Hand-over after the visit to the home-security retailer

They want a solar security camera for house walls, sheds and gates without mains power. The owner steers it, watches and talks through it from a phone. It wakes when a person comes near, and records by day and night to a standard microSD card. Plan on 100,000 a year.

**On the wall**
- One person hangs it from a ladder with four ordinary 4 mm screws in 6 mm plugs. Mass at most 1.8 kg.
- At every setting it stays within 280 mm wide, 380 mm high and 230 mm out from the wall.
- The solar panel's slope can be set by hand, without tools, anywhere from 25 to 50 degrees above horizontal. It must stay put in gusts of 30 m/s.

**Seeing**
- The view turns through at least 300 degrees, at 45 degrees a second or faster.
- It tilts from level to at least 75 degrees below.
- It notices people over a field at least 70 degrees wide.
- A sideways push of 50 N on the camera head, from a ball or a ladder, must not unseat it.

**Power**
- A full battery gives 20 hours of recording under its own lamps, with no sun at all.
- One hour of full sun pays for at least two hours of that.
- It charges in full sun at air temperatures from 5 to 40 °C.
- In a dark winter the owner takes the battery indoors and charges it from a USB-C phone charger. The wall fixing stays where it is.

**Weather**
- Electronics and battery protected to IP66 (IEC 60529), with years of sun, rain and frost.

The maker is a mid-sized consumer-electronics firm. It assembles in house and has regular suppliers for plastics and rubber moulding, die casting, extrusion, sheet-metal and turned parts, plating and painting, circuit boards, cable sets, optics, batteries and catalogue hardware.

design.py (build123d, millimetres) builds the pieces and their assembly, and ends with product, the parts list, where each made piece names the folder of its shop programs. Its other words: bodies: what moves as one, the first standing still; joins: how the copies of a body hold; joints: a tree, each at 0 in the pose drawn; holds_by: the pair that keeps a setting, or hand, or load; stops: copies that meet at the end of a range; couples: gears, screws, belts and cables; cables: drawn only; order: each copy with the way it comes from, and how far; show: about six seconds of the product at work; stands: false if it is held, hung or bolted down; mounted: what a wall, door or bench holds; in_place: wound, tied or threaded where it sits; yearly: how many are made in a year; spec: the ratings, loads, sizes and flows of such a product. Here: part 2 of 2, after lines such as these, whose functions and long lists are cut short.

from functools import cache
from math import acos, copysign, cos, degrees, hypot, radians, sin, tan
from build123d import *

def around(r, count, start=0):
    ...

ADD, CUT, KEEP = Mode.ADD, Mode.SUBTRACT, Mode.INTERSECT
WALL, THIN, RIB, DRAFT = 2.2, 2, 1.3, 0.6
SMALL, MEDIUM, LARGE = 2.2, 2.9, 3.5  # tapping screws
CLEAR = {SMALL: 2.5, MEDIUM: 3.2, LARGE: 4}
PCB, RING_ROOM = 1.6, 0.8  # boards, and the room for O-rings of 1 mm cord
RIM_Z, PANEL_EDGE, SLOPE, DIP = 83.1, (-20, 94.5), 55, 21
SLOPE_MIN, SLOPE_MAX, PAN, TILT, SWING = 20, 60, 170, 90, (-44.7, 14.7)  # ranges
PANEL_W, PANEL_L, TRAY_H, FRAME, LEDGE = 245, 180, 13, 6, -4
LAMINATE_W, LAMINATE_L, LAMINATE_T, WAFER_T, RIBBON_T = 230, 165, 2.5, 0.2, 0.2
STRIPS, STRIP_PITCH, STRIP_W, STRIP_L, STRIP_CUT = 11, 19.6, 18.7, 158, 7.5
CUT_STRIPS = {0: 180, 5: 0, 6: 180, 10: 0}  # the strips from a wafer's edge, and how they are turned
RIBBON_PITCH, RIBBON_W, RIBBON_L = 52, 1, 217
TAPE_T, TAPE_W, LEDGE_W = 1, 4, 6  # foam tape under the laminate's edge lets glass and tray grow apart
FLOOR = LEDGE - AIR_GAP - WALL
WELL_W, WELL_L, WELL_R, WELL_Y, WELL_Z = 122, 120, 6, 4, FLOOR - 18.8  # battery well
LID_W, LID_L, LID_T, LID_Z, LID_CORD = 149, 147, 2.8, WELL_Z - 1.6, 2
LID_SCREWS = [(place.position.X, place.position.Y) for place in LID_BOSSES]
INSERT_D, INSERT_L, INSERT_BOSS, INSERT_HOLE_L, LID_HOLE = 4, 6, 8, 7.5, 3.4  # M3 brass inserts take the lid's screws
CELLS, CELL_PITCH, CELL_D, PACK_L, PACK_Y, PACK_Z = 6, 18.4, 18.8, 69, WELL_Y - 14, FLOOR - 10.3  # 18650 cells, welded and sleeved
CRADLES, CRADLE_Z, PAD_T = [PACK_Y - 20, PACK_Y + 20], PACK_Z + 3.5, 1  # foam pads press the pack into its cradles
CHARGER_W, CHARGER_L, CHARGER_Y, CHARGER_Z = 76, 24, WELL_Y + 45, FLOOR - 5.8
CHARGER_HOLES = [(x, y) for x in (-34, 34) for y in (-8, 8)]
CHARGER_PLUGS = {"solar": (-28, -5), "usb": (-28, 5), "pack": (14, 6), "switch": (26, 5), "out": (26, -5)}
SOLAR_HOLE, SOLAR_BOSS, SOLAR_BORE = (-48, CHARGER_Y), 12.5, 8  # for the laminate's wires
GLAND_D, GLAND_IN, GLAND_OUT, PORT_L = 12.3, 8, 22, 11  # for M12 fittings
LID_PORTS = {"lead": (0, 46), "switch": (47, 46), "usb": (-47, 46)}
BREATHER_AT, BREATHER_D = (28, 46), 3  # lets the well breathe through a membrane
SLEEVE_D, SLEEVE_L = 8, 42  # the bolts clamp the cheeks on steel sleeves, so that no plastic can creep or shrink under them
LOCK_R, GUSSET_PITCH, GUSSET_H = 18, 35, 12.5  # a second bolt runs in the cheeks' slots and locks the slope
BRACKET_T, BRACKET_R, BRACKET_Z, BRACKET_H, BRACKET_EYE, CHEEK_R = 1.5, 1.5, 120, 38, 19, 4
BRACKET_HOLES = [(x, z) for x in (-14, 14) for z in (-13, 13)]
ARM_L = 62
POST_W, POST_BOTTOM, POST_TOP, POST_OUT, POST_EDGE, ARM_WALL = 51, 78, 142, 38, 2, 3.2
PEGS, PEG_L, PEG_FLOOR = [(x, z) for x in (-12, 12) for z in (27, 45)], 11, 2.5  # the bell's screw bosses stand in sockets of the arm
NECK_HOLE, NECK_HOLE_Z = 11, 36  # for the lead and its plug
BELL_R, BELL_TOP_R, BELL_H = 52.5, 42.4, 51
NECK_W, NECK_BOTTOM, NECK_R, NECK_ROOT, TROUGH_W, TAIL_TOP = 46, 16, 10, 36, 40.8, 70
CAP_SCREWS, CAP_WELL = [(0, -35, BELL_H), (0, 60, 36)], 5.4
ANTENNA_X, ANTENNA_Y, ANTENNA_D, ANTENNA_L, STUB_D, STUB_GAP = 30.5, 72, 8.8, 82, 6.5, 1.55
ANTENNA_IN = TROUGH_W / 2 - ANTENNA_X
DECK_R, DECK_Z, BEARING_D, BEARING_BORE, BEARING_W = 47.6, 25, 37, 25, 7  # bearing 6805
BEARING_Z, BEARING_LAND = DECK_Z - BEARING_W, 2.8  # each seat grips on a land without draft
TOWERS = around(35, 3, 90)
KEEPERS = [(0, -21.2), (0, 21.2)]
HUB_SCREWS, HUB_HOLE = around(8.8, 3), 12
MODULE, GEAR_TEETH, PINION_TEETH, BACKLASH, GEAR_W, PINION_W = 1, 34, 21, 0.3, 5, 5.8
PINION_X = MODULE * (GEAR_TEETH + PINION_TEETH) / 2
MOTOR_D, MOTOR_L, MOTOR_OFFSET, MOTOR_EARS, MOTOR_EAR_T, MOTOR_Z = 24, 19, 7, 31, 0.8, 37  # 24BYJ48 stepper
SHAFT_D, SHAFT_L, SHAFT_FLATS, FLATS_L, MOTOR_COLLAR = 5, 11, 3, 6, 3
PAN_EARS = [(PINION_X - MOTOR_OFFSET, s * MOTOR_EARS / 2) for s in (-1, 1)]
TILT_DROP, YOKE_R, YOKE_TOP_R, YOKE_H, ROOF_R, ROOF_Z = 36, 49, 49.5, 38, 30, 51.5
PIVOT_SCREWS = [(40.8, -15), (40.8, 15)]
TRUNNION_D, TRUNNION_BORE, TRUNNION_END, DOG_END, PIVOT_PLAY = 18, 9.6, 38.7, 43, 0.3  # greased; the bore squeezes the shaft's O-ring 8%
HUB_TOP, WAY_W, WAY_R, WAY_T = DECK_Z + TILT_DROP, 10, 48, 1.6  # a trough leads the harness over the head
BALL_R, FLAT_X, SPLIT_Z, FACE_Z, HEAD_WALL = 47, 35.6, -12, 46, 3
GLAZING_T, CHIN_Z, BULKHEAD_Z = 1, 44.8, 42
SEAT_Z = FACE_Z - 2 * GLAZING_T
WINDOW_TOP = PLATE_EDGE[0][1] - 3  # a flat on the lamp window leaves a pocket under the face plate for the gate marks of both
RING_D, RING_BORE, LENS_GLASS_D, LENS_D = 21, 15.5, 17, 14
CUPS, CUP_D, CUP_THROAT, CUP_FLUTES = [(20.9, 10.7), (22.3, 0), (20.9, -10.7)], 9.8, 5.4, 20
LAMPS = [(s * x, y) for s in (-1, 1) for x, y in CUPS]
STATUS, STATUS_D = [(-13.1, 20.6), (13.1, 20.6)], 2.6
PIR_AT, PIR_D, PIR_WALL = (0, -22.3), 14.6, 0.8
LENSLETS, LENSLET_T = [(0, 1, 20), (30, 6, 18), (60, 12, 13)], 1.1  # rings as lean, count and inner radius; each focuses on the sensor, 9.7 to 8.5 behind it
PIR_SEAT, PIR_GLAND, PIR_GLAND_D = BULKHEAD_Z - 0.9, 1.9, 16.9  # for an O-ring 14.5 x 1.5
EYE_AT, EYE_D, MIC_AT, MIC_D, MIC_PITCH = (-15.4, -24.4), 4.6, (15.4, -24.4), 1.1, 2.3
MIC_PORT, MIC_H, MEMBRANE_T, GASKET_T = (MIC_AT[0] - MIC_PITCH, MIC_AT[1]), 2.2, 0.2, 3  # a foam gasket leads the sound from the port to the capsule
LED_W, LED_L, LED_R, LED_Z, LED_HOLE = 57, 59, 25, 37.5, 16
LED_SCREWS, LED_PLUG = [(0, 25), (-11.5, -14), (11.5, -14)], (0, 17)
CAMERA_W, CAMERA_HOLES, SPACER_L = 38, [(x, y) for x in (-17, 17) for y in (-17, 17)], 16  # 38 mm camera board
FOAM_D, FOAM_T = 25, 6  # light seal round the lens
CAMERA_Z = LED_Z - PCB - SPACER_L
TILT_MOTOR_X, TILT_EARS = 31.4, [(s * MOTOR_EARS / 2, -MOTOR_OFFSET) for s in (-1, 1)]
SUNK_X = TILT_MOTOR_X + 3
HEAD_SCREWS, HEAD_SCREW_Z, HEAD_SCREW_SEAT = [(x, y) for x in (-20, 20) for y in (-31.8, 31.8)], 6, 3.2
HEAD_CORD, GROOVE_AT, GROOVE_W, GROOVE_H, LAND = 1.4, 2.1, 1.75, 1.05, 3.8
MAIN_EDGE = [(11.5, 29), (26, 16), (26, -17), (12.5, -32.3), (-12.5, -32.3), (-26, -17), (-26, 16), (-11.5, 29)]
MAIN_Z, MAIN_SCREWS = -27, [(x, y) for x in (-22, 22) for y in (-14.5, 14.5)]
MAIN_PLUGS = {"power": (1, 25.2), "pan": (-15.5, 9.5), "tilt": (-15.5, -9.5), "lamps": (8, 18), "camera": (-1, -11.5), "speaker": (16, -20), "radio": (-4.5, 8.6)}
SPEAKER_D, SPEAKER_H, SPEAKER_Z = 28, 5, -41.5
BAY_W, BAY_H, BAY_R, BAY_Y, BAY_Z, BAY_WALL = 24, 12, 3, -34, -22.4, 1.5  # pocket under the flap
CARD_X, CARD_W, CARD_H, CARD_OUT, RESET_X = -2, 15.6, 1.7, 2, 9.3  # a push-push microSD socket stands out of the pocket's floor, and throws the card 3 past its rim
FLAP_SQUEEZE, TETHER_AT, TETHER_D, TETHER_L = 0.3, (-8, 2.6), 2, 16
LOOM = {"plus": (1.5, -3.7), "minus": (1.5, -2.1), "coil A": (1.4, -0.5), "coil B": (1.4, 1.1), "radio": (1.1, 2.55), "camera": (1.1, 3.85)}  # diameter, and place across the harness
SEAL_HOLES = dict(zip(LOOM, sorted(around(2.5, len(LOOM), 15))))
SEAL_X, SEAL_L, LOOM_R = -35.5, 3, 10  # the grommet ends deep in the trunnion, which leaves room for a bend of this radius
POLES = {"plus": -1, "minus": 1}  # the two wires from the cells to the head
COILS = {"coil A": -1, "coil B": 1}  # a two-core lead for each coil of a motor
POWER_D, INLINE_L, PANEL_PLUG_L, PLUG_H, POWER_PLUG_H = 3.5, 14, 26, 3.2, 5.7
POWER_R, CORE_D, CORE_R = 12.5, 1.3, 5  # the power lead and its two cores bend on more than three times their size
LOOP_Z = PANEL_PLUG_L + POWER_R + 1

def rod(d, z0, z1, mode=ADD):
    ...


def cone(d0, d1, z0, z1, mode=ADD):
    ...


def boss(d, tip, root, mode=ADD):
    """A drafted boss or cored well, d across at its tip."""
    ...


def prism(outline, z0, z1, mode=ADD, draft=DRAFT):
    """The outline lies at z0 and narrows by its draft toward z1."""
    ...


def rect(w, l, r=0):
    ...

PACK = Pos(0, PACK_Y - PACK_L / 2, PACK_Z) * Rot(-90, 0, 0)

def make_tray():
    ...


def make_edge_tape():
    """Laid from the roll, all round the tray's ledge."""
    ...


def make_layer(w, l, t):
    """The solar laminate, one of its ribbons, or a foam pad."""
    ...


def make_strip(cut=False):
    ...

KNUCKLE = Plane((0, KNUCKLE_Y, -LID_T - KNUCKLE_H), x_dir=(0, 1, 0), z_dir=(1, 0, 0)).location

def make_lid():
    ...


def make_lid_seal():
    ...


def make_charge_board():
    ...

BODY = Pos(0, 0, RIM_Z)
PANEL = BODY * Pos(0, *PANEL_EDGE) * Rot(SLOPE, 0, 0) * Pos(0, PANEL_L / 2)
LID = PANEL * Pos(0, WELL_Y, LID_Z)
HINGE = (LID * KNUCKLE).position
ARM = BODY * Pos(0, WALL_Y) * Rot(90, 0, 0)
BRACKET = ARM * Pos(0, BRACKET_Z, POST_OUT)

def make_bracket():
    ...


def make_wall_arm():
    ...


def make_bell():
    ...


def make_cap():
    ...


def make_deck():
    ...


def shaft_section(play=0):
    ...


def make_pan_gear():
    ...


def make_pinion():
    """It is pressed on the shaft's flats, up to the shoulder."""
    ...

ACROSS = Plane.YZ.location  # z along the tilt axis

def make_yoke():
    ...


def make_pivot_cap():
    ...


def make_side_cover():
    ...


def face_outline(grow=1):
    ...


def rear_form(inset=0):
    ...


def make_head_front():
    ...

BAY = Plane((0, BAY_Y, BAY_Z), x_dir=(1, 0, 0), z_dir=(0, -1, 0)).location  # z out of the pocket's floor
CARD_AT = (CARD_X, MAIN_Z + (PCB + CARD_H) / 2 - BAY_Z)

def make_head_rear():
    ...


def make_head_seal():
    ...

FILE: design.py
def make_card_flap():
    """A plug with a sealing band, a flange and a nail tab. Its barbed tether slides out through the pocket's floor, and keeps it on the head."""
    outline = lambda grow: rect(BAY_W + 2 * grow, BAY_H + 2 * grow, BAY_R + grow)
    with BuildPart() as flap:
        with Locations(BAY):
            prism(outline(-0.1), 0.2, 12, draft=0)
            prism(outline(FLAP_SQUEEZE), 0.6, 1.8, draft=0)
            prism(outline(-1.4), 0.2, 2, CUT, draft=0)
            with Locations(CARD_AT):
                prism(rect(CARD_W + 0.4, CARD_H + PCB + 0.4), 0.2, CARD_OUT + 1.3, CUT, draft=0)
        add(rear_form(-0.6), mode=KEEP)
        for x, face, under, over in ((0, outline(2), 0, 1.2), (BAY_W / 2 + 2, rect(9, 7, 3), 0.8, 2)):
            with BuildPart():
                add(rear_form(-over))
                add(rear_form(-under), mode=CUT)
                with Locations(BAY * Pos(x, 0)):
                    prism(face, -3, 14, KEEP, draft=0)
        with Locations(BAY * Pos(*TETHER_AT)):
            rod(TETHER_D, 2, -TETHER_L)
            cone(TETHER_D + 1.2, TETHER_D - 0.6, -TETHER_L, -TETHER_L - 3)
    return flap.part


def make_face_plate():
    with BuildPart() as plate:
        prism(face_outline(), 0, GLAZING_T, draft=0)
        rod(RING_D + 0.3, 0, GLAZING_T, CUT)
        for places, d in ((LAMPS, CUP_D), (STATUS, STATUS_D)):
            with Locations(*places):
                rod(d, 0, GLAZING_T, CUT)
    return plate.part


def make_lamp_window():
    """A clear pane under the face plate, with a flush eye for each lamp."""
    with BuildPart() as window:
        prism(face_outline(), 0, GLAZING_T, draft=0)
        split(bisect_by=Plane.XZ.offset(-WINDOW_TOP))
        rod(RING_D + 0.3, 0, GLAZING_T, CUT)
        for places, d in ((LAMPS, CUP_D), (STATUS, STATUS_D)):
            with Locations(*places):
                rod(d - 0.2, GLAZING_T, 2 * GLAZING_T)
    return window.part


def make_reflector():
    """Three fluted cups in one moulding."""
    def flutes(d, z):
        corners = [Vector(d / 2 * (1 - 0.05 * (k % 2)), 0, z).rotate(Axis.Z, k * 180 / CUP_FLUTES) for k in range(2 * CUP_FLUTES)]
        return Wire.make_polygon(corners)
    with BuildPart() as reflector:
        with Locations(*CUPS):
            cone(CUP_THROAT + 2, CUP_D + 2.1, 0, SEAT_Z - LED_Z)
            add(Solid.make_loft([flutes(CUP_THROAT, 0), flutes(CUP_D + 0.1, SEAT_Z - LED_Z)], ruled=True), mode=CUT)
    return reflector.part


def make_sensor_dome():
    """Smooth outside. Inside, 19 convex lenslets each throw one zone of the scene on the sensor."""
    flange, crown = PIR_SEAT - LED_Z, CHIN_Z - LED_Z
    with BuildPart() as dome:
        for d, mode in ((PIR_D, ADD), (PIR_D - 2 * PIR_WALL, CUT)):
            with BuildPart(mode=mode):
                with Locations((0, 0, crown)):
                    Sphere(d / 2, arc_size1=0, align=(Align.CENTER, Align.CENTER, Align.MIN))
                if mode == ADD:
                    boss(d, crown, flange)
                    boss(d - 0.1, 0, flange)
                    with Locations((0, 0), (0, 0.9)):  # the flange shuts the O-ring's gland, and seats on the side of the lens
                        rod(PIR_GLAND_D - 0.3, flange - 1, flange)
                else:
                    boss(d, crown, 0)
                    for lean, count, r in LENSLETS:
                        with Locations((0, 0, crown)), PolarLocations(0, count, 15), Locations(Rot(0, lean, 0) * Pos(0, 0, PIR_D / 2 - LENSLET_T + r)):
                            Sphere(r, rotation=(90, 0, 0), mode=CUT)
    return dome.part


def make_ring(outer, bore, h):
    """Any plain ring or disc."""
    with BuildPart() as ring:
        rod(outer, 0, h)
        if bore:
            rod(bore, 0, h, CUT)
    return ring.part


def make_foam_ring():
    return make_ring(FOAM_D, LENS_D, FOAM_T)


def make_led_board():
    with BuildPart() as board:
        prism(rect(LED_W, LED_L, LED_R), 0, PCB, draft=0)
        rod(LED_HOLE, 0, PCB, CUT)
        with Locations(*LED_SCREWS, *CAMERA_HOLES):
            rod(CLEAR[SMALL], 0, PCB, CUT)
    return board.part


def make_main_board():
    with BuildPart() as board:
        with BuildSketch() as outline:
            Polygon(*MAIN_EDGE[::-1], align=None)
            with Locations((CARD_X, BAY_Y)):
                Rectangle(CARD_W, 2 * CARD_OUT)
            fillet([v for v in outline.vertices().group_by(Axis.Y)[1] if abs(v.X - CARD_X) < CARD_W / 2 + 0.1], 0.5)
        extrude(amount=PCB)
        with Locations(*MAIN_SCREWS):
            rod(CLEAR[SMALL], 0, PCB, CUT)
    return board.part


# ---- Bought parts, drawn to their outer sizes

def make_antenna():
    with BuildPart() as antenna:
        cone(ANTENNA_D, ANTENNA_D - 0.8, 0, ANTENNA_L)
        fillet(antenna.edges().sort_by(Axis.Z)[-1], 3)
        with Locations(ACROSS):
            rod(11, TROUGH_W / 2 + WALL + STUB_GAP - ANTENNA_X, ANTENNA_D / 2 + 0.3)
            rod(STUB_D, ANTENNA_IN, 0)
            rod(9, ANTENNA_IN - 3.5, ANTENNA_IN)
    return antenna.part


def make_motor(tapped=False):
    with BuildPart() as motor:
        with Locations((-MOTOR_OFFSET, 0)):
            rod(MOTOR_D, -MOTOR_L, 0)
            prism(rect(7, MOTOR_EARS + 7, 3.4), -MOTOR_EAR_T, 0, draft=0)
            with GridLocations(0, MOTOR_EARS, 1, 2):
                if tapped:
                    rod(4.6, -MOTOR_COLLAR, 0)
                rod(3 if tapped else 3.2, -MOTOR_COLLAR, 0, CUT)
            with Locations((-MOTOR_D / 2, 0)):
                prism(rect(6, 13), -MOTOR_L + 2, -3, draft=0)
        rod(9, 0, 1.5)
        rod(SHAFT_D + 0.06, -3, 1.5, CUT)
        rod(7.06, -3.03, -0.97, CUT)
    return motor.part


def make_motor_shaft():
    with BuildPart() as shaft:
        rod(7, -3, -1)
        rod(SHAFT_D, -1, SHAFT_L - FLATS_L)
        prism(shaft_section(), SHAFT_L - FLATS_L, SHAFT_L, draft=0)
    return shaft.part


def make_camera():
    with BuildPart() as camera:
        prism(rect(CAMERA_W, CAMERA_W, 2), -PCB, 0, draft=0)
        prism(rect(22, 22), -PCB - 3, -PCB, draft=0)
        prism(rect(18, 18, 1), 0, 7, draft=0)
        prism(rect(25, 5, 2), 0, 4, draft=0)
        rod(15, 7, 12)
        with Locations(*CAMERA_HOLES):
            rod(2.2, -PCB, 0, CUT)
    return camera.part


def make_lens():
    """M12 x 0.5 lens."""
    with BuildPart() as lens:
        rod(12, 0, 3)
        rod(LENS_D, 3, 10)
        cone(9.5, 11.5, 9.2, 10, CUT)
        cone(5.5, 8.5, 8.2, 9.2, CUT)
        with Locations((0, 0, 5.6)):
            Sphere(3.6)
    return lens.part


def make_speaker():
    with BuildPart() as speaker:
        rod(SPEAKER_D, 0, 2.5)
        rod(16, 2.5, SPEAKER_H)
        cone(SPEAKER_D - 4, 10, 0, 1.5, CUT)
    return speaker.part


def make_pack():
    with BuildPart() as pack:
        with BuildSketch():
            with GridLocations(CELL_PITCH, 0, CELLS, 1):
                Circle(CELL_D / 2)
            Rectangle((CELLS - 1) * CELL_PITCH, CELL_D / 2)
        extrude(amount=PACK_L)
    return pack.part


def make_nut(flats, bore, h, insert=0):
    """Nut or spacer; a lock nut has a collar for its nylon insert."""
    with BuildPart() as nut:
        with BuildSketch():
            RegularPolygon(flats / 2, 6, major_radius=False)
            Circle(bore / 2, mode=CUT)
        extrude(amount=h)
        if insert:
            cone(0.94 * flats, 0.8 * flats, h, h + insert)
            rod(bore, h, h + insert, CUT)
    return nut.part

def make_screw(d, length, head=None, high=None):
    """Pan head with a cross recess; without head sizes, a pointed tapping screw."""
    point = 0 if head else 0.8 * d
    head, high = head or 1.9 * d, high or 0.83 * d
    with BuildPart() as screw:
        rod(head, 0, high)
        fillet(screw.edges().sort_by(Axis.Z)[-1], 0.4 * high)
        with PolarLocations(0, 2, angular_range=180):
            prism(rect(0.55 * head, 0.12 * head), high / 2, high, CUT, draft=0)
        rod(d, point - length, 0)
        if point:
            cone(d, 0.2 * d, point - length, -length)
    return screw.part


def make_sunk_screw():
    with BuildPart() as screw:
        cone(6.7, 3, 0, -1.85)
        rod(3, -6, 0)
        add(Pos(0, 0, -1.1) * make_nut(2, 0.1, 1.1), mode=CUT)
    return screw.part


def make_insert():
    with BuildPart() as insert:
        rod(INSERT_D, -INSERT_L, 0)
        rod(3, -INSERT_L, 0, CUT)
    return insert.part


def make_hinge_bolt():
    with BuildPart() as bolt:
        add(make_nut(8, 1, 3.5))
        rod(5, -55, 3.5)
    return bolt.part


def make_wing_nut():
    with BuildPart() as nut:
        cone(10, 8, 0, 6.5)
        with BuildSketch(Plane.XZ):
            Polygon((4, 2), (12.5, 9), (12.5, 11.5), (10, 13), (7.5, 13), (3.5, 6.5), align=None)
            mirror(about=Plane.YZ)
        extrude(amount=1, both=True)
        rod(5, 0, 6.5, CUT)
    return nut.part


def make_gland():
    with BuildPart() as gland:
        add([make_nut(15, 1, 3.5), Pos(0, 0, 5.5) * make_nut(15, 1, 10.5)])
        rod(12, -GLAND_IN, 6)
        cone(15, 12, 16, GLAND_OUT)
        rod(POWER_D, -GLAND_IN, GLAND_OUT, CUT)
    return gland.part


def make_port(cap_d, cap_h, edge):
    """An M12 fitting: the switch under its boot, the USB socket under its cap, or the socket for the panel's lead."""
    with BuildPart() as port:
        rod(12, -PORT_L, 0)
        rod(16, 0, 2.5)
        rod(cap_d, 2.5, cap_h)
        fillet(port.edges().sort_by(Axis.Z)[-1], edge)
    return port.part


def make_panel_plug():
    with BuildPart() as plug:
        rod(14, 0, 10)
        cone(11, 6, 10, PANEL_PLUG_L - 4)
        rod(10, 0, 6, CUT)
    return plug.part


def make_wire_seal():
    """The harness's grommet: it goes in from inside the head, and its flange takes the pull."""
    with BuildPart() as seal:
        rod(TRUNNION_BORE + 0.8, 0, SEAL_L)
        rod(TRUNNION_BORE + 3.4, SEAL_L, SEAL_L + 2)
        for name, (d, across) in LOOM.items():
            with Locations(SEAL_HOLES[name]):
                rod(d, 0, SEAL_L + 2, CUT)
    return seal.part


def make_o_ring(bore, cord):
    with BuildPart() as ring:
        Torus((bore + cord) / 2, cord / 2)
    return ring.part


# ---- Places

FLIP, SIDES = Rot(180, 0, 0), [Rot(0, 0, 0), Rot(0, 0, 180)]
YOKE = BODY * Pos(0, 0, -TILT_DROP)
HEAD = YOKE * Rot(90 + DIP, 0, 0)
PAN_MOTOR = BODY * Pos(PINION_X, 0, MOTOR_Z) * FLIP
TILT_MOTOR = HEAD * Plane((TILT_MOTOR_X, 0, 0), x_dir=(0, 0, 1), z_dir=(1, 0, 0)).location
CHARGER = PANEL * Pos(0, CHARGER_Y, CHARGER_Z) * FLIP
HINGE_AXIS, LOCK_AXIS = Pos(HINGE) * ACROSS, Pos((LID * KNUCKLE * Pos(0, -LOCK_R)).position) * ACROSS
ANTENNAS = [BODY * Pos(0, ANTENNA_Y, BELL_H) * side * Pos(ANTENNA_X, 0) for side in SIDES]
WAFER_Z, CHEEK_OUT = LEDGE + LAMINATE_T, SLEEVE_L / 2 + BRACKET_T
strip_at = lambda k: PANEL * Pos((k - (STRIPS - 1) / 2) * STRIP_PITCH, 0, WAFER_Z)
PORTS = {name: LID * Pos(*place, -LID_T) * FLIP for name, place in LID_PORTS.items()}
INLINE = {"pan": BODY * Pos(-13, -15, 59) * Rot(0, 90, 0) * Rot(0, 0, 90),  # the harness ends in plugs under the cap
          **{name: BODY * Pos(x, 36, 58) * Rot(-90, 0, 0) for name, x in (("radio", -14), ("power", -6), ("camera", 10))}}

if __name__ == "__main__":
    short, long, medium = make_screw(SMALL, 6.5), make_screw(SMALL, 9.5), make_screw(MEDIUM, 9.5)
    strip, end_strip, ribbon = make_strip(), make_strip(True), make_layer(RIBBON_L, RIBBON_W, RIBBON_T)
    shaft, gland_nut, antenna = make_motor_shaft(), make_nut(18, 12, 6), make_antenna()
    pivot_cap, side_cover, reflector, spacer = make_pivot_cap(), make_side_cover(), make_reflector(), make_nut(3.5, 2, SPACER_L)
    large, m2, m5_washer = make_screw(LARGE, 13), make_screw(2, 6, 4, 1.6), make_ring(10, 5.3, 1)
    m3, insert = make_screw(3, 8, 5.6, 2.4), make_insert()
    assembly = Compound(children=[
        ARM * make_wall_arm(),  # Wall arm-1
        BODY * make_bell(),  # Bell-1
        BODY * make_cap(),  # Cap-1
        *[ARM * Pos(x, z, ARM_L - PEG_L - PEG_FLOOR) * FLIP * large for x, z in PEGS],  # Neck screw
        *[INLINE[name] * make_layer(6.5, 4.5, INLINE_L) for name in ("power", "pan")],  # Inline plug
        *[INLINE[name] * make_ring(3, 0, INLINE_L) for name in ("radio", "camera")],  # Coaxial plug
        *[BODY * Pos(x, y, z + THIN) * long for x, y, z in CAP_SCREWS],  # Cap screw
        *[at * antenna for at in ANTENNAS],  # Antenna
        *[at * ACROSS * Pos(0, 0, TROUGH_W / 2 + WALL + STUB_GAP / 2 - ANTENNA_X) * make_o_ring(STUB_D, 2) for at in ANTENNAS],  # Antenna ring
        BODY * make_deck(),  # Deck-1
        *[BODY * Pos(x, y, BELL_H) * medium for x, y in TOWERS],  # Deck screw
        BODY * Pos(0, 0, BEARING_Z) * make_ring(BEARING_D, 28.9, BEARING_W),  # Bearing outer ring-1
        BODY * Pos(0, 0, BEARING_Z) * make_ring(28.8, BEARING_BORE, BEARING_W),  # Bearing inner ring-1
        *[BODY * Pos(x, y, DECK_Z) * make_ring(7, 3.2, 0.5) for x, y in KEEPERS],  # Keeper washer
        *[BODY * Pos(x, y, DECK_Z + 0.5) * make_screw(MEDIUM, 6.5) for x, y in KEEPERS],  # Keeper screw
        BODY * Pos(0, 0, DECK_Z) * make_pan_gear(),  # Pan gear-1
        *[BODY * Pos(x, y, DECK_Z + THIN) * long for x, y in HUB_SCREWS],  # Gear screw
        PAN_MOTOR * make_motor(),  # Pan motor-1
        PAN_MOTOR * shaft,  # Pan shaft-1
        BODY * Pos(PINION_X, 0, MOTOR_Z - SHAFT_L + FLATS_L - PINION_W) * make_pinion(),  # Pinion-1
        *[BODY * Pos(x, y, MOTOR_Z + MOTOR_EAR_T) * medium for x, y in PAN_EARS],  # Pan motor screw
        YOKE * make_yoke(),  # Yoke-1
        *[YOKE * side * pivot_cap for side in SIDES],  # Pivot cap
        *[YOKE * side * side_cover for side in SIDES],  # Side cover
        *[YOKE * side * Pos(x, y, WALL + THIN) * long for side in SIDES for x, y in PIVOT_SCREWS],  # Pivot screw
        HEAD * make_head_front(),  # Head front-1
        HEAD * make_head_rear(),  # Head rear-1
        HEAD * Pos(0, 0, SPLIT_Z - GROOVE_H / 2) * make_head_seal(),  # Head seal-1
        *[HEAD * Pos(x, y, HEAD_SCREW_SEAT) * FLIP * medium for x, y in HEAD_SCREWS],  # Head screw
        *[HEAD * Pos(x, y, HEAD_SCREW_Z - RING_ROOM / 2) * make_o_ring(3, 1) for x, y in HEAD_SCREWS],  # Screw seal
        HEAD * Pos(0, 0, FACE_Z - GLAZING_T) * make_face_plate(),  # Face plate-1
        HEAD * Pos(0, 0, SEAT_Z) * make_lamp_window(),  # Lamp window-1
        HEAD * Pos(0, 0, SEAT_Z - 1) * make_ring(LENS_GLASS_D, 0, 1),  # Lens window-1
        HEAD * Pos(*EYE_AT, FACE_Z - 1.5) * make_ring(EYE_D, 0, 1),  # Sensor window-1
        HEAD * Pos(*MIC_PORT, BULKHEAD_Z - MEMBRANE_T) * make_ring(6, 0, MEMBRANE_T),  # Membrane-1
        HEAD * Pos(*MIC_PORT, (LED_Z + MIC_H + BULKHEAD_Z - GASKET_T) / 2) * make_ring(6, 2, GASKET_T),  # Microphone gasket-1
        HEAD * Pos(*PIR_AT, LED_Z) * make_sensor_dome(),  # Sensor dome-1
        HEAD * Pos(*PIR_AT, PIR_SEAT + PIR_GLAND / 2) * make_o_ring(14.5, 1.5),  # Dome seal-1
        *[HEAD * side * Pos(0, 0, LED_Z) * reflector for side in SIDES],  # Reflector
        HEAD * Pos(0, 0, (LED_Z + BULKHEAD_Z - FOAM_T) / 2) * make_foam_ring(),  # Foam ring-1
        HEAD * Pos(0, 0, LED_Z - PCB) * make_led_board(),  # LED board-1
        *[HEAD * Pos(x, y, LED_Z - PCB) * FLIP * short for x, y in LED_SCREWS],  # LED board screw
        *[HEAD * Pos(x, y, CAMERA_Z) * spacer for x, y in CAMERA_HOLES],  # Spacer
        *[HEAD * Pos(x, y, LED_Z) * m2 for x, y in CAMERA_HOLES],  # Spacer screw
        HEAD * Pos(0, 0, CAMERA_Z) * make_camera(),  # Camera module-1
        HEAD * Pos(0, 0, CAMERA_Z + 12) * make_lens(),  # Lens-1
        *[HEAD * Pos(x, y, CAMERA_Z - PCB) * FLIP * m2 for x, y in CAMERA_HOLES],  # Camera screw
        TILT_MOTOR * make_motor(tapped=True),  # Tilt motor-1
        YOKE * ACROSS * Pos(0, 0, TILT_MOTOR_X) * Rot(0, 0, 90) * shaft,  # Tilt shaft-1
        *[HEAD * ACROSS * Pos(y, z, SUNK_X) * make_sunk_screw() for y, z in TILT_EARS],  # Tilt motor screw
        TILT_MOTOR * Pos(0, 0, 2.9) * make_o_ring(SHAFT_D, 2.5),  # Shaft seal-1
        HEAD * ACROSS * Pos(0, 0, TRUNNION_END - 3) * make_ring(9, 5.2, 3),  # Seal keeper-1
        YOKE * ACROSS * Pos(0, 0, SEAL_X) * make_wire_seal(),  # Wire seal-1
        HEAD * Pos(0, 0, MAIN_Z) * make_main_board(),  # Main board-1
        *[HEAD * Pos(x, y, MAIN_Z + PCB) * short for x, y in MAIN_SCREWS],  # Main board screw
        HEAD * Pos(0, 0, SPEAKER_Z) * make_speaker(),  # Speaker-1
        HEAD * make_card_flap(),  # Card flap-1
        BRACKET * make_bracket(),  # Panel bracket-1
        *[BRACKET * Pos(x, z, BRACKET_T) * large for x, z in BRACKET_HOLES],  # Bracket screw
        BRACKET * make_port(10, 10, 0.5),  # Panel socket-1
        BRACKET * Pos(0, 0, 4) * make_panel_plug(),  # Panel plug-1
        BRACKET * Pos(0, 0, -ARM_WALL - 6) * gland_nut,  # Socket nut-1
        *[axis * Pos(0, 0, -SLEEVE_L / 2) * make_ring(SLEEVE_D, 5.2, SLEEVE_L) for axis in (HINGE_AXIS, LOCK_AXIS)],  # Hinge sleeve
        *[axis * FLIP * Pos(0, 0, CHEEK_OUT + 1) * make_hinge_bolt() for axis in (HINGE_AXIS, LOCK_AXIS)],  # Hinge bolt
        *[axis * Pos(0, 0, x) * m5_washer for axis in (HINGE_AXIS, LOCK_AXIS) for x in (-CHEEK_OUT - 1, CHEEK_OUT)],  # Hinge washer
        HINGE_AXIS * Pos(0, 0, CHEEK_OUT + 1) * make_nut(8, 5, 4.7, 1.5),  # Hinge nut-1
        LOCK_AXIS * Pos(0, 0, CHEEK_OUT + 1) * make_ring(10, 5.3, 0.5),  # Spring washer-1
        LOCK_AXIS * Pos(0, 0, CHEEK_OUT + 1.5) * make_wing_nut(),  # Wing nut-1
        PANEL * make_tray(),  # Panel tray-1
        PANEL * Pos(0, 0, LEDGE - TAPE_T) * make_edge_tape(),  # Edge tape-1
        PANEL * Pos(*SOLAR_HOLE, LEDGE - TAPE_T) * make_ring(SOLAR_BOSS, SOLAR_BORE, TAPE_T),  # Tape ring-1
        PANEL * Pos(0, 0, LEDGE) * make_layer(LAMINATE_W, LAMINATE_L, LAMINATE_T),  # Solar laminate-1
        *[strip_at(k) * strip for k in range(STRIPS) if k not in CUT_STRIPS],  # Solar strip
        *[strip_at(k) * Rot(0, 0, turn) * end_strip for k, turn in CUT_STRIPS.items()],  # Solar end strip
        *[PANEL * Pos(0, k * RIBBON_PITCH, WAFER_Z + WAFER_T) * ribbon for k in (-1, 0, 1)],  # Ribbon
        PANEL * PACK * make_pack(),  # Battery pack-1
        *[PANEL * Pos(0, y, LID_Z) * make_layer(100, 15, PAD_T) for y in CRADLES],  # Pack pad
        CHARGER * make_charge_board(),  # Charge board-1
        *[CHARGER * Pos(x, y, PCB) * short for x, y in CHARGER_HOLES],  # Charge board screw
        LID * make_lid(),  # Battery lid-1
        LID * Pos(0, 0, (WELL_Z - LID_Z) / 2) * make_lid_seal(),  # Lid seal-1
        *[LID * Pos(x, y) * FLIP * insert for x, y in LID_SCREWS],  # Lid insert
        *[LID * Pos(x, y, -LID_T) * FLIP * m3 for x, y in LID_SCREWS],  # Lid screw
        LID * Pos(*BREATHER_AT) * make_ring(10, 0, MEMBRANE_T),  # Breather-1
        PORTS["lead"] * make_gland(),  # Gland-1
        PORTS["switch"] * make_port(11, 8, 4),  # Power switch-1
        PORTS["usb"] * make_port(14, 8, 1),  # USB socket-1
        *[LID * Pos(*place) * gland_nut for place in LID_PORTS.values()],  # Gland nut
        *[port * Pos(0, 0, -RING_ROOM / 2) * make_o_ring(12, 1) for port in PORTS.values()],  # Gland seal
    ])


# ---- The product

def at(place, *point):
    return [round(v, 3) for v in (place * Pos(*point)).position]


def way(place, *direction):
    return [round(v, 5) for v in (place * Pos(*direction)).position - place.position]


def copies(name, count=1):
    return [f"{name}-{k + 1}" for k in range(count)]


def made(name, material, finish, **more):
    return {name: {"folder": name.lower().replace(" ", "_"), "material": material, "finish": finish, **more}}


def steel(standard, *names):
    return {name: {"bought": standard, "material": "stainless steel 304", "finish": "stainless steel"} for name in names}


def unit(name, sold_as, material, finish, grams, **more):
    return {name: {"bought": sold_as, "material": material, "finish": finish, "grams": grams, **more}}


def thread(d, pitch, to, centre=(0, 0), male=False, start=0):
    return {"male": male, "d": d, "pitch": pitch, "from": [*centre, start], "to": [*centre, to]}


def put(names, direction, travel=40):
    return {"put": names if isinstance(names, list) else [names], "from": direction, "travel": travel}


def cable(d, colour, *through):
    return {"d": d, "finish": f"{colour} rubber", "through": [[body, list(point), list(heading)] for body, point, heading in through]}


def course(runs):
    """Each run is a body, a place, and the points that a lead passes there."""
    return zip(*[(body, Vector(at(place, *point))) for body, place, *run in runs for point in run])


def bent(r, *runs):
    """A course on one body, straight from point to point, with a bend of radius r at each."""
    bodies, points = course(runs)
    edges = FilletPolyline(*points, radius=r).wire().order_edges()
    marks = [(edge, t) for edge in edges for t in ((0,) if edge.geom_type == GeomType.LINE else (0, 1 / 3, 2 / 3))]
    return [(bodies[0], edge @ t, edge % t) for edge, t in (*marks, (edges[-1], 1))]


def lead(d, colour, *runs):
    bodies, points = course(runs)
    steps = [(b - a) / (b - a).length ** 2 for a, b in zip(points, points[1:])]
    headings = [(a + b).normalized() for a, b in zip([steps[0], *steps], [*steps, steps[-1]])]
    return cable(d, colour, *zip(bodies, points, headings))


def loom(name, colour, plug, pin, rise, end):
    """A core of the harness: from its plug under the cap down the pan hub, along the trough, down behind the left cover and in through the trunnion."""
    (d, y), (hole_y, hole_z) = LOOM[name], SEAL_HOLES[name]
    trough = [(-1.3, 57), (-5.3, 52), *[around(WAY_R + WAY_T + 0.9, 1, a)[0] for a in (103, 114, 125, 138)], (-44, 23)]
    bend = [(SEAL_X - LOOM_R * cos(radians(a)), hole_z + LOOM_R * (1 - sin(radians(a)))) for a in (0, 40)]
    return lead(d, colour, ("frame", INLINE[plug], (pin, 0, 0), (pin, 0, -4)), ("frame", BODY, *rise, (0, y, BELL_H - 2), (0, y, DECK_Z + THIN)),
                ("yoke", YOKE, *[(x, y, z) for x, z in trough + bend]), ("head", YOKE, *[(SEAL_X + x, hole_y, hole_z) for x in (0, SEAL_L + 2, SEAL_L + 5)]), end)


def inline_plug(name, pin=0):
    return "frame", INLINE[name], (pin, 0, INLINE_L + 3), (pin, 0, INLINE_L)


def main_plug(name, pin=0, h=PLUG_H):
    return "head", HEAD * Pos(*MAIN_PLUGS[name], MAIN_Z + PCB), (pin, 0, h + 6), (pin, 0, h)

def charger_plug(name, pin=1, rise=3):
    return "panel", CHARGER * Pos(*CHARGER_PLUGS[name], PCB), (pin, 0, POWER_PLUG_H + rise), (pin, 0, POWER_PLUG_H)


UP, DOWN, LEFT, RIGHT, FRONT, BACK = (0, 0, 1), (0, 0, -1), (-1, 0, 0), (1, 0, 0), (0, -1, 0), (0, 1, 0)
AHEAD, BEHIND, SUNWARD, SHADE = way(HEAD, *UP), way(HEAD, *DOWN), way(PANEL, *UP), way(PANEL, *DOWN)
WHITE, BLACK = "#e6e4f0 plastic", "#222225 plastic"
LAMINATE, STEPPER, CAMERA = "solar laminate 5.5 V 8 W", "geared bipolar stepper motor 24BYJ48 5 V 1 W, self-holding gearbox", "Wi-Fi camera module 38 mm 3.7 V 1 W with SDIO card lead, filter switch and 3.6 mm M12 lens"
TAPPED_STEPPER, M12 = f"{STEPPER}, M3 ears", thread(12, 1.5, -PORT_L, male=True)
WAFERS = [*copies("Solar strip", STRIPS - len(CUT_STRIPS)), *copies("Solar end strip", len(CUT_STRIPS))]
SOLAR = ["Solar laminate-1", *WAFERS, *copies("Ribbon", 3)]
TAPES, INSERTS = ["Edge tape-1", "Tape ring-1"], copies("Lid insert", len(LID_SCREWS))
BEARING, FITTINGS = ["Bearing outer ring-1", "Bearing inner ring-1"], ["Gland-1", "Power switch-1", "USB socket-1"]

MOTOR_LEAD = [(-MOTOR_OFFSET - MOTOR_D / 2 - 1.5, 0, z) for z in (2 - MOTOR_L, -1 - MOTOR_L)]
CAMERA_BACK = CAMERA_Z - PCB - 3

cables = [
    *[lead(1.4, colour, ("panel", PANEL * Pos(*SOLAR_HOLE) * Pos(0, pin), (0, 0, LEDGE), (0, 0, FLOOR - 2), (7, 2, FLOOR - 8.5), (15, 3, FLOOR - 15)), charger_plug("solar", pin))
      for colour, pin in (("red", 0), ("black", 2))],
    lead(2.6, "black", ("panel", PANEL * Pos(16, PACK_Y + PACK_L / 2, PACK_Z), (0, 0, -3), (0, 5, -3.5), (0, 13, -7.5)), charger_plug("pack", 2)),
    *[lead(2.6, "black", ("panel", PORTS[name], (0, 0, -PORT_L), (-side, 1, -PORT_L - 3), (-7 * side, 4, -PORT_L - 2.6), (-16 * side, 6, -PORT_L + 4)), charger_plug(name))
      for name, side in (("switch", 1), ("usb", -1))],
    # The power lead's jacket ends in the gland. Outside, it hangs in a drip loop under its plug; inside, its two cores go on to the board.
    cable(POWER_D, "white", *[("panel", at(PORTS["lead"], 0, 0, z), SHADE) for z in (-GLAND_IN, GLAND_OUT)],
          *bent(POWER_R, ("frame", BRACKET, (12, 2, 12), (18, -18, 13), (18, -18, LOOP_Z), (0, 0, LOOP_Z), (0, 0, PANEL_PLUG_L)))),
    *[cable(CORE_D, colour, *bent(CORE_R, ("panel", PORTS["lead"] * Pos(0, pin * CORE_D / 2), (0, 0, -GLAND_IN), (0, 0, -13.5), (11, 0, -13.5), (17, pin - 2, -4.5)),
                                  charger_plug("out", 1 + pin, 5.6))) for colour, pin in zip(("red", "black"), POLES.values())],
    *[lead(1.5, colour, ("frame", BRACKET, (pin, 0, -PORT_L), (pin, 0, -PORT_L - 4), (pin, -20, -24)),
           ("frame", ARM, (pin, 60, 25), (pin, NECK_HOLE_Z, ARM_L - 14), (pin, NECK_HOLE_Z, ARM_L + 6)), ("frame", BODY, (pin - 8, 68, 44), (pin - 7, 60, 55)), inline_plug("power", pin))
      for colour, pin in zip(("red", "black"), POLES.values())],
    *[lead(1.4, "blue", ("frame", PAN_MOTOR * Pos(0, -pin), *MOTOR_LEAD), ("frame", BODY, (6, pin - 6, 61)), inline_plug("pan", pin)) for pin in COILS.values()],
    *[lead(1.1, "grey", ("frame", place, (ANTENNA_IN - 3.5, 0, 0), (ANTENNA_IN - 7, 0, 0)), ("frame", BODY, (x, 63, 56)), inline_plug(name))
      for place, name, x in zip(ANTENNAS, ("camera", "radio"), (9, -12))],
    *[loom(pole, "white", "power", pin, [(pin - 4, 14, 60)], main_plug("power", 1 + pin, POWER_PLUG_H)) for pole, pin in POLES.items()],
    *[loom(coil, "blue", "pan", pin, [(-19 + pin, -8, 60), (-8, pin, 60)], main_plug("pan", pin)) for coil, pin in COILS.items()],
    loom("radio", "grey", "radio", 0, [(-7, 16, 57)], main_plug("radio", h=2.4)),
    loom("camera", "grey", "camera", 0, [(3, 16, 59)], ("head", HEAD, (-8, 6, CAMERA_BACK - 5), (-8, 6, CAMERA_BACK))),
    *[lead(1.4, "blue", ("head", TILT_MOTOR * Pos(0, pin), *MOTOR_LEAD), ("head", HEAD, (-4, -6 - pin, -15)), main_plug("tilt", pin)) for pin in COILS.values()],
    lead(2.6, "black", ("head", HEAD, (5, -8, CAMERA_BACK), (5, -8, CAMERA_BACK - 5)), main_plug("camera")),
    lead(2.6, "black", ("head", HEAD * Pos(*LED_PLUG, LED_Z - PCB), (0, 0, -2.9), (0, 0, -6), (0, 6, -14), (3, 5, -30)), main_plug("lamps")),
    *[lead(1, colour, ("head", HEAD * Pos(pin, pin), (9, -5, SPEAKER_Z + 2.5), (10, -8, SPEAKER_Z + 5), (19, -20, -30.5), (23, -23, -26), (19.5, -22, -17.5)),
           main_plug("speaker", pin)) for colour, pin in (("black", -0.5), ("red", 0.5))],
]

product = {
    "name": "Solar pan-tilt security camera",
    "yearly": 100000,
    "pieces": {
        **made("Wall arm", "ASA", WHITE), **made("Bell", "ASA", WHITE), **made("Cap", "ASA", WHITE), **made("Deck", "ABS", BLACK),
        **made("Pan gear", "PA6", "white plastic"), **made("Pinion", "acetal (POM)", "white plastic"),
        **made("Yoke", "ASA", BLACK), **made("Pivot cap", "ASA", BLACK), **made("Side cover", "ASA", BLACK),
        **made("Head front", "ASA", BLACK), **made("Head rear", "ASA", BLACK), **made("Head seal", "silicone", "white rubber"),
        **made("Face plate", "PC", "glossy black plastic"), **made("Lamp window", "PC", "clear"), **made("Sensor dome", "HDPE", "black plastic"),
        **made("Reflector", "ABS", "chrome"),  # metallised with aluminium in a vacuum
        **made("Foam ring", "foam", "black foam"), **made("Card flap", "silicone", "black rubber"),
        **made("LED board", "FR4", "black plastic"), **made("Main board", "FR4", "green plastic"), **made("Charge board", "FR4", "green plastic"),
        **made("Panel tray", "ASA", WHITE), **made("Battery lid", "ASA", WHITE), **made("Lid seal", "silicone", "white rubber"),
        **made("Panel bracket", "steel DC01", "#e6e4f0 paint"),
        **unit("Solar laminate", LAMINATE, "glass", "#d6d7e4 plastic", 235),
        **unit("Solar strip", LAMINATE, "silicon", "#14151c plastic", 2), **unit("Solar end strip", LAMINATE, "silicon", "#14151c plastic", 2),
        **unit("Ribbon", LAMINATE, "copper", "#dcdcdc paint", 0.4),
        **unit("Edge tape", "double-sided acrylic foam tape 4 x 1, closed-cell", "foam", "white foam", 2.4),
        **unit("Tape ring", "double-sided acrylic foam ring 12.5 x 8 x 1, closed-cell", "foam", "white foam", 0.06),
        **unit("Battery pack", "lithium-ion battery pack 1S6P 18650 3.7 V 18 Ah, cells rated for charging at 55 C, welded, with a fuse at each cell, protection circuit, 10k thermistor and keyed plug", "steel", "blue plastic", 285),
        **unit("Pack pad", "self-adhesive foam strip 100 x 15 x 1", "foam", "black foam", 0.2),
        **unit("Power switch", "latching push switch M12 IP67 3 A with lead", "PA6", "black plastic", 5, threads=[M12]),
        **unit("USB socket", "USB-C charging socket M12 IP67 5 V 2 A with captive cap and lead", "PA6", "black plastic", 5, threads=[M12]),
        **unit("Panel socket", "two-pole socket M12 IP67 3 A with lead", "PA6", "white plastic", 5, threads=[M12, thread(10, 1, 10, male=True, start=2.5)]),
        **unit("Panel plug", "two-pole plug IP67 3 A with screw ring, moulded on its lead", "PA6", "white plastic", 4, threads=[thread(10, 1, 6)]),
        **unit("Inline plug", "wire-to-wire connector pair with latch", "PA6", "white plastic", 0.4), **unit("Coaxial plug", "U.FL in-line connector pair in a sleeve", "brass", "black plastic", 0.2),
        **unit("Hinge sleeve", "spacer sleeve 8 x 5.2 x 42", "stainless steel 304", "stainless steel", 10),
        **unit("Pan motor", STEPPER, "steel", "zinc steel", 28), **unit("Pan shaft", STEPPER, "brass", "brass", 2),
        **unit("Tilt motor", TAPPED_STEPPER, "steel", "zinc steel", 28, threads=[thread(3, 0.5, -MOTOR_COLLAR, (z, y)) for y, z in TILT_EARS]),
        **unit("Tilt shaft", TAPPED_STEPPER, "brass", "brass", 2),
        **unit("Camera module", CAMERA, "FR4", "black plastic", 16), **unit("Lens", CAMERA, "glass", "#39415a plastic", 4),
        **unit("Speaker", "waterproof speaker 28 mm 8 ohm 1 W", "steel", "black plastic", 6),
        **unit("Antenna", "swivel antenna 2.4 GHz with coaxial lead", "ABS", WHITE, 7),
        **unit("Lens window", "coated glass disc 17 x 1", "glass", "clear", 0.6), **unit("Sensor window", "glass disc 4.6 x 1", "glass", "clear", 0.1),
        **unit("Membrane", "self-adhesive acoustic vent 6 mm", "fabric", "black fabric", 0.01), **unit("Breather", "self-adhesive vent membrane 10 mm", "fabric", "white fabric", 0.02),  # expanded PTFE
        **unit("Microphone gasket", "self-adhesive foam ring 6 x 2 x 3", "foam", "black foam", 0.02),
        **unit("Wire seal", "cable grommet, moulded on the harness", "TPE", "black rubber", 0.5), **unit("Seal keeper", "nylon spacer 9 x 5.2 x 3", "PA6", "white plastic", 0.1),
        **unit("Spacer", "hexagon spacer M2 x 16", "brass", "brass", 1, threads=[thread(2, 0.4, SPACER_L)]),
        "Antenna ring": {"bought": "ORING 6.5x2", "material": "rubber EPDM"},
        "Shaft seal": {"bought": "ORING 5x2.5", "material": "rubber EPDM"},  # packed with silicone grease
        **{name: {"bought": f"ORING {size}", "material": "silicone"} for name, size in (("Screw seal", "3x1"), ("Gland seal", "12x1"), ("Dome seal", "14.5x1.5"))},
        "Bearing outer ring": {"bought": "BEARING 6805"}, "Bearing inner ring": {"bought": "BEARING 6805"},  # stainless, with shields
        "Gland": {"bought": "GLAND M12", "finish": "white plastic"},  # it comes on the lead, whose small plug passes the hole and the nut
        **{name: {"bought": "ISO4035 M12x1.5", "material": "PA6", "finish": "white plastic"} for name in ("Gland nut", "Socket nut")},  # the fittings' own nuts
        **steel("TAPPING 2.2x6.5", "LED board screw", "Main board screw", "Charge board screw"),
        **steel("TAPPING 2.2x9.5", "Cap screw", "Gear screw", "Pivot screw"), **steel("TAPPING 2.9x6.5", "Keeper screw"),
        **steel("TAPPING 2.9x9.5", "Deck screw", "Pan motor screw", "Head screw"), **steel("TAPPING 3.5x13", "Bracket screw", "Neck screw"),
        **steel("ISO7045 M3x8", "Lid screw"), "Lid insert": {"bought": "INSERT M3x6"},
        **steel("ISO7045 M2x6", "Spacer screw", "Camera screw"), **steel("ISO10642 M3x6", "Tilt motor screw"), **steel("ISO7089 M3", "Keeper washer"),
        **steel("ISO4017 M5x55", "Hinge bolt"), **steel("ISO7089 M5", "Hinge washer"), **steel("ISO7040 M5", "Hinge nut"), **steel("DIN137 M5", "Spring washer"), **steel("DIN315 M5", "Wing nut"),
    },
    "bodies": {
        "frame": ["Wall arm-1"],
        "pinion": ["Pinion-1", "Pan shaft-1"],
        "yoke": ["Yoke-1", *copies("Pivot cap", 2), *copies("Side cover", 2), *copies("Pivot screw", 4), "Pan gear-1", *copies("Gear screw", 3), "Bearing inner ring-1", "Tilt shaft-1"],
        "head": ["Head front-1", "Head rear-1", "Head seal-1", *copies("Head screw", 4), *copies("Screw seal", 4), "Face plate-1", "Lamp window-1", "Lens window-1", "Sensor window-1", "Membrane-1", "Microphone gasket-1",
                 "Sensor dome-1", "Dome seal-1", *copies("Reflector", 2), "Foam ring-1", "LED board-1", *copies("LED board screw", 3), *copies("Spacer", 4), *copies("Spacer screw", 4), "Camera module-1", "Lens-1",
                 *copies("Camera screw", 4), "Tilt motor-1", *copies("Tilt motor screw", 2), "Shaft seal-1", "Seal keeper-1", "Wire seal-1",
                 "Main board-1", *copies("Main board screw", 4), "Speaker-1", "Card flap-1"],
        "panel": ["Panel tray-1", *INSERTS, *TAPES, *SOLAR, "Battery pack-1", *copies("Pack pad", 2), "Charge board-1", *copies("Charge board screw", 4),
                  "Battery lid-1", "Lid seal-1", *copies("Lid screw", len(LID_SCREWS)), *FITTINGS, *copies("Gland nut", 3), *copies("Gland seal", 3), "Breather-1",
                  *copies("Hinge sleeve", 2), "Hinge bolt-2", "Hinge washer-3", "Hinge washer-4", "Spring washer-1", "Wing nut-1"],
        "right antenna": ["Antenna-1"], "left antenna": ["Antenna-2"],
    },
    "joins": [
        *[[tape, name, "glue"] for tape in TAPES for name in ("Panel tray-1", "Solar laminate-1")],  # the tape's own acrylic adhesive
        *[[name, "Panel tray-1", "press"] for name in INSERTS],  # knurled, and melted in flush
        ["Speaker-1", "Head rear-1", "glue"], ["Card flap-1", "Head rear-1", "press"], ["Pinion-1", "Pan shaft-1", "press"],
        *[[name, "Battery lid-1", "glue"] for name in ("Breather-1", *copies("Pack pad", 2))], *[[name, "Battery lid-1", "press"] for name in copies("Hinge sleeve", 2)],
        *[[name, "Head front-1", "glue"] for name in ("Lamp window-1", "Lens window-1", "Sensor window-1", "Membrane-1")], ["Face plate-1", "Lamp window-1", "glue"],
        ["Microphone gasket-1", "Membrane-1", "glue"], ["Wire seal-1", "Head front-1", "press"],
        *[[name, "Head front-1", "glue"] for name in copies("Tilt motor screw", 2)],  # sealant under the heads shuts the holes and locks the screws
    ],
    "joints": [
        {"name": "pan motor", "type": "hinge", "on": "frame", "moves": "pinion", "at": at(PAN_MOTOR), "axis": UP,
         "range": [s * PAN * GEAR_TEETH / PINION_TEETH for s in (-1, 1)], "holds_by": ["Pan motor-1", "Pan shaft-1"]},
        {"name": "pan", "type": "hinge", "on": "frame", "moves": "yoke", "at": at(BODY, 0, 0, BEARING_Z), "axis": UP, "range": [-PAN, PAN]},
        {"name": "tilt", "type": "hinge", "on": "yoke", "moves": "head", "at": at(YOKE), "axis": RIGHT, "range": [-DIP, TILT - DIP], "holds_by": ["Tilt motor-1", "Tilt shaft-1"]},
        {"name": "slope", "type": "hinge", "on": "frame", "moves": "panel", "at": list(HINGE), "axis": RIGHT, "range": [SLOPE_MIN - SLOPE, SLOPE_MAX - SLOPE],
         "holds_by": ["Panel bracket-1", "Hinge sleeve-2"]},
        *[{"name": f"{side} swivel", "type": "hinge", "on": "frame", "moves": f"{side} antenna", "at": at(ANTENNAS[k]), "axis": RIGHT, "range": list(SWING),
           "holds_by": [f"Antenna ring-{k + 1}", f"Antenna-{k + 1}"]} for k, side in enumerate(("right", "left"))],
    ],
    "couples": [{"follows": "pan", "drive": "pan motor", "ratio": -PINION_TEETH / GEAR_TEETH, "between": ["Pan gear-1", "Pinion-1"]}],
    "stops": [
        *[{"joint": "pan", "at": end, "between": ["Yoke-1", "Deck-1"]} for end in (-PAN, PAN)],
        *[{"joint": "tilt", "at": end - DIP, "between": ["Head front-1", "Yoke-1"]} for end in (0, TILT)],
        *[{"joint": "slope", "at": end - SLOPE, "between": ["Battery lid-1", "Panel bracket-1"]} for end in (SLOPE_MIN, SLOPE_MAX)],
        *[{"joint": f"{side} swivel", "at": end, "between": [f"Antenna-{k + 1}", stop]}
          for k, side in enumerate(("right", "left")) for end, stop in zip(SWING, ("Wall arm-1", "Battery lid-1"))],
    ],
    "order": [  # the harness goes in with its grommet; its free plugs pass trunnion, trough and hub one by one, and meet their mates before the cap goes on
        {"group": "lamps", "steps": [{"put": ["LED board-1"]}, put(copies("Spacer screw", 4), AHEAD), put(copies("Spacer", 4), BEHIND)]},
        {"group": "rear", "steps": [{"put": ["Head rear-1"]}, put("Speaker-1", AHEAD, 60), {"put": ["Main board-1"], "path": [way(HEAD, 0, BAY_WALL + CARD_OUT + 0.2, 0), way(HEAD, 0, 0, 60)]},
                                    put(copies("Main board screw", 4), AHEAD, 60), put(["Head seal-1", *copies("Screw seal", 4)], AHEAD), put("Card flap-1", way(HEAD, *FRONT))]},
        {"group": "head", "steps": [
            {"put": ["Head front-1"]}, put(["Lamp window-1", "Sensor window-1"], AHEAD), put("Face plate-1", AHEAD),
            put(["Lens window-1", "Membrane-1", "Dome seal-1", *copies("Reflector", 2)], BEHIND, 70),
            put(["Sensor dome-1", "Microphone gasket-1"], BEHIND, 70), put("Foam ring-1", BEHIND, 70), put("@lamps", BEHIND, 70), put(copies("LED board screw", 3), BEHIND, 70),
            put(["Camera module-1", "Lens-1"], BEHIND, 70), put(copies("Camera screw", 4), BEHIND, 50),
            {"put": ["Tilt motor-1", "Tilt shaft-1"], "path": [[-14, 0, 0], [40 * v for v in BEHIND]]},
            put([*copies("Tilt motor screw", 2), "Shaft seal-1"], RIGHT), put("Seal keeper-1", RIGHT),
            {"put": ["Wire seal-1"], "path": [[8, 0, 0], way(HEAD, 0, 0, -40)]}, put("@rear", BEHIND), put(copies("Head screw", 4), BEHIND, 60)]},
        {"group": "yoke", "steps": [{"put": ["Yoke-1"]}, put("@head", DOWN, 70), put(copies("Pivot cap", 2), DOWN, 60),
                                    put("Side cover-1", RIGHT), put("Side cover-2", LEFT), put(copies("Pivot screw", 4), UP, 70)]},
        {"group": "pan motor", "steps": [{"put": ["Pan motor-1", "Pan shaft-1"]}, put("Pinion-1", DOWN)]},
        {"group": "drive", "steps": [{"put": ["Deck-1"]}, put(BEARING, UP), put(copies("Keeper washer", 2), UP), put(copies("Keeper screw", 2), UP), put("@yoke", DOWN),
                                     put("Pan gear-1", UP), put(copies("Gear screw", 3), UP), put("@pan motor", UP), put(copies("Pan motor screw", 2), UP)]},
        {"group": "lid", "steps": [{"put": ["Battery lid-1"]}, put(copies("Hinge sleeve", 2), RIGHT, 100), put(copies("Gland seal", 3), SHADE), put(FITTINGS, SHADE),
                                   put([*copies("Gland nut", 3), *copies("Pack pad", 2), "Breather-1", "Lid seal-1"], SUNWARD)]},
        {"group": "panel", "steps": [{"put": ["Panel tray-1"]}, put(INSERTS, SHADE), put(TAPES, SUNWARD), put(SOLAR, SUNWARD), put("Charge board-1", SHADE), put(copies("Charge board screw", 4), SHADE),
                                     put("Battery pack-1", SHADE), put("@lid", SHADE), put(copies("Lid screw", len(LID_SCREWS)), SHADE)]},
        *[{"group": f"antenna {k}", "steps": [{"put": [f"Antenna-{k}"]}, {"put": [f"Antenna ring-{k}"], "in_place": "opened"}]} for k in (1, 2)],  # stretched over the collar
        {"put": ["Wall arm-1"]}, put("Bell-1", FRONT), put(copies("Neck screw", 4), BACK, 80), put("Panel socket-1", FRONT), put("Socket nut-1", BACK, 50),
        put("@drive", DOWN, 70), put(copies("Deck screw", 3), UP), put("@antenna 1", UP), put("@antenna 2", UP), put([*copies("Inline plug", 2), *copies("Coaxial plug", 2)], UP),
        put("Cap-1", UP, 110), put(copies("Cap screw", 2), UP, 60), put("Panel bracket-1", FRONT, 60), put(copies("Bracket screw", 4), FRONT, 70),
        put("@panel", SUNWARD, 80), put(copies("Hinge washer", 4)[::2], LEFT), put(copies("Hinge washer", 4)[1::2], RIGHT), put(copies("Hinge bolt", 2), LEFT, 70),
        put(["Hinge nut-1", "Spring washer-1"], RIGHT), put("Wing nut-1", RIGHT), {"put": ["Panel plug-1"], "path": [[0, -7, 0], [0, 0, -28], [70, 0, 0]]},
    ],
    "show": [
        {"move": {"pan motor": 110, "tilt": -15}, "seconds": 1.3}, {"move": {"pan motor": -180, "tilt": 10}, "seconds": 2},
        {"light": True, "seconds": 0.7}, {"move": {"pan motor": 0, "tilt": 55}, "seconds": 1.2}, {"move": {"tilt": 0}, "seconds": 0.8},
    ],
    "cables": cables,
    "spec": {
        "size": [PANEL_W, None, None], "grams": 1400, "volts": 3.7, "watts": 2.8,  # volts: the cells; the laminate charges them at 5.5
        "ip": 66,  # head and battery well; the pan drive is sheltered and drained
        "work": [{"drive": "pan motor", "by": "motor", "out": "pan", "travel": 2 * PAN, "newtons": 20, "rated": 35},
                 {"drive": "tilt", "by": "motor", "out": "tilt", "travel": TILT, "newtons": 17, "rated": 35}],  # unbalance 8, greased trunnions 3, greased seal 3, harness 3
        "loads": [{"on": "Panel tray-1", "newtons": 35, "way": SHADE, "at": at(PANEL, 0, -PANEL_L / 4)}],  # wind
    },
    "stands": False,
    "mounted": ["Wall arm-1"],
}
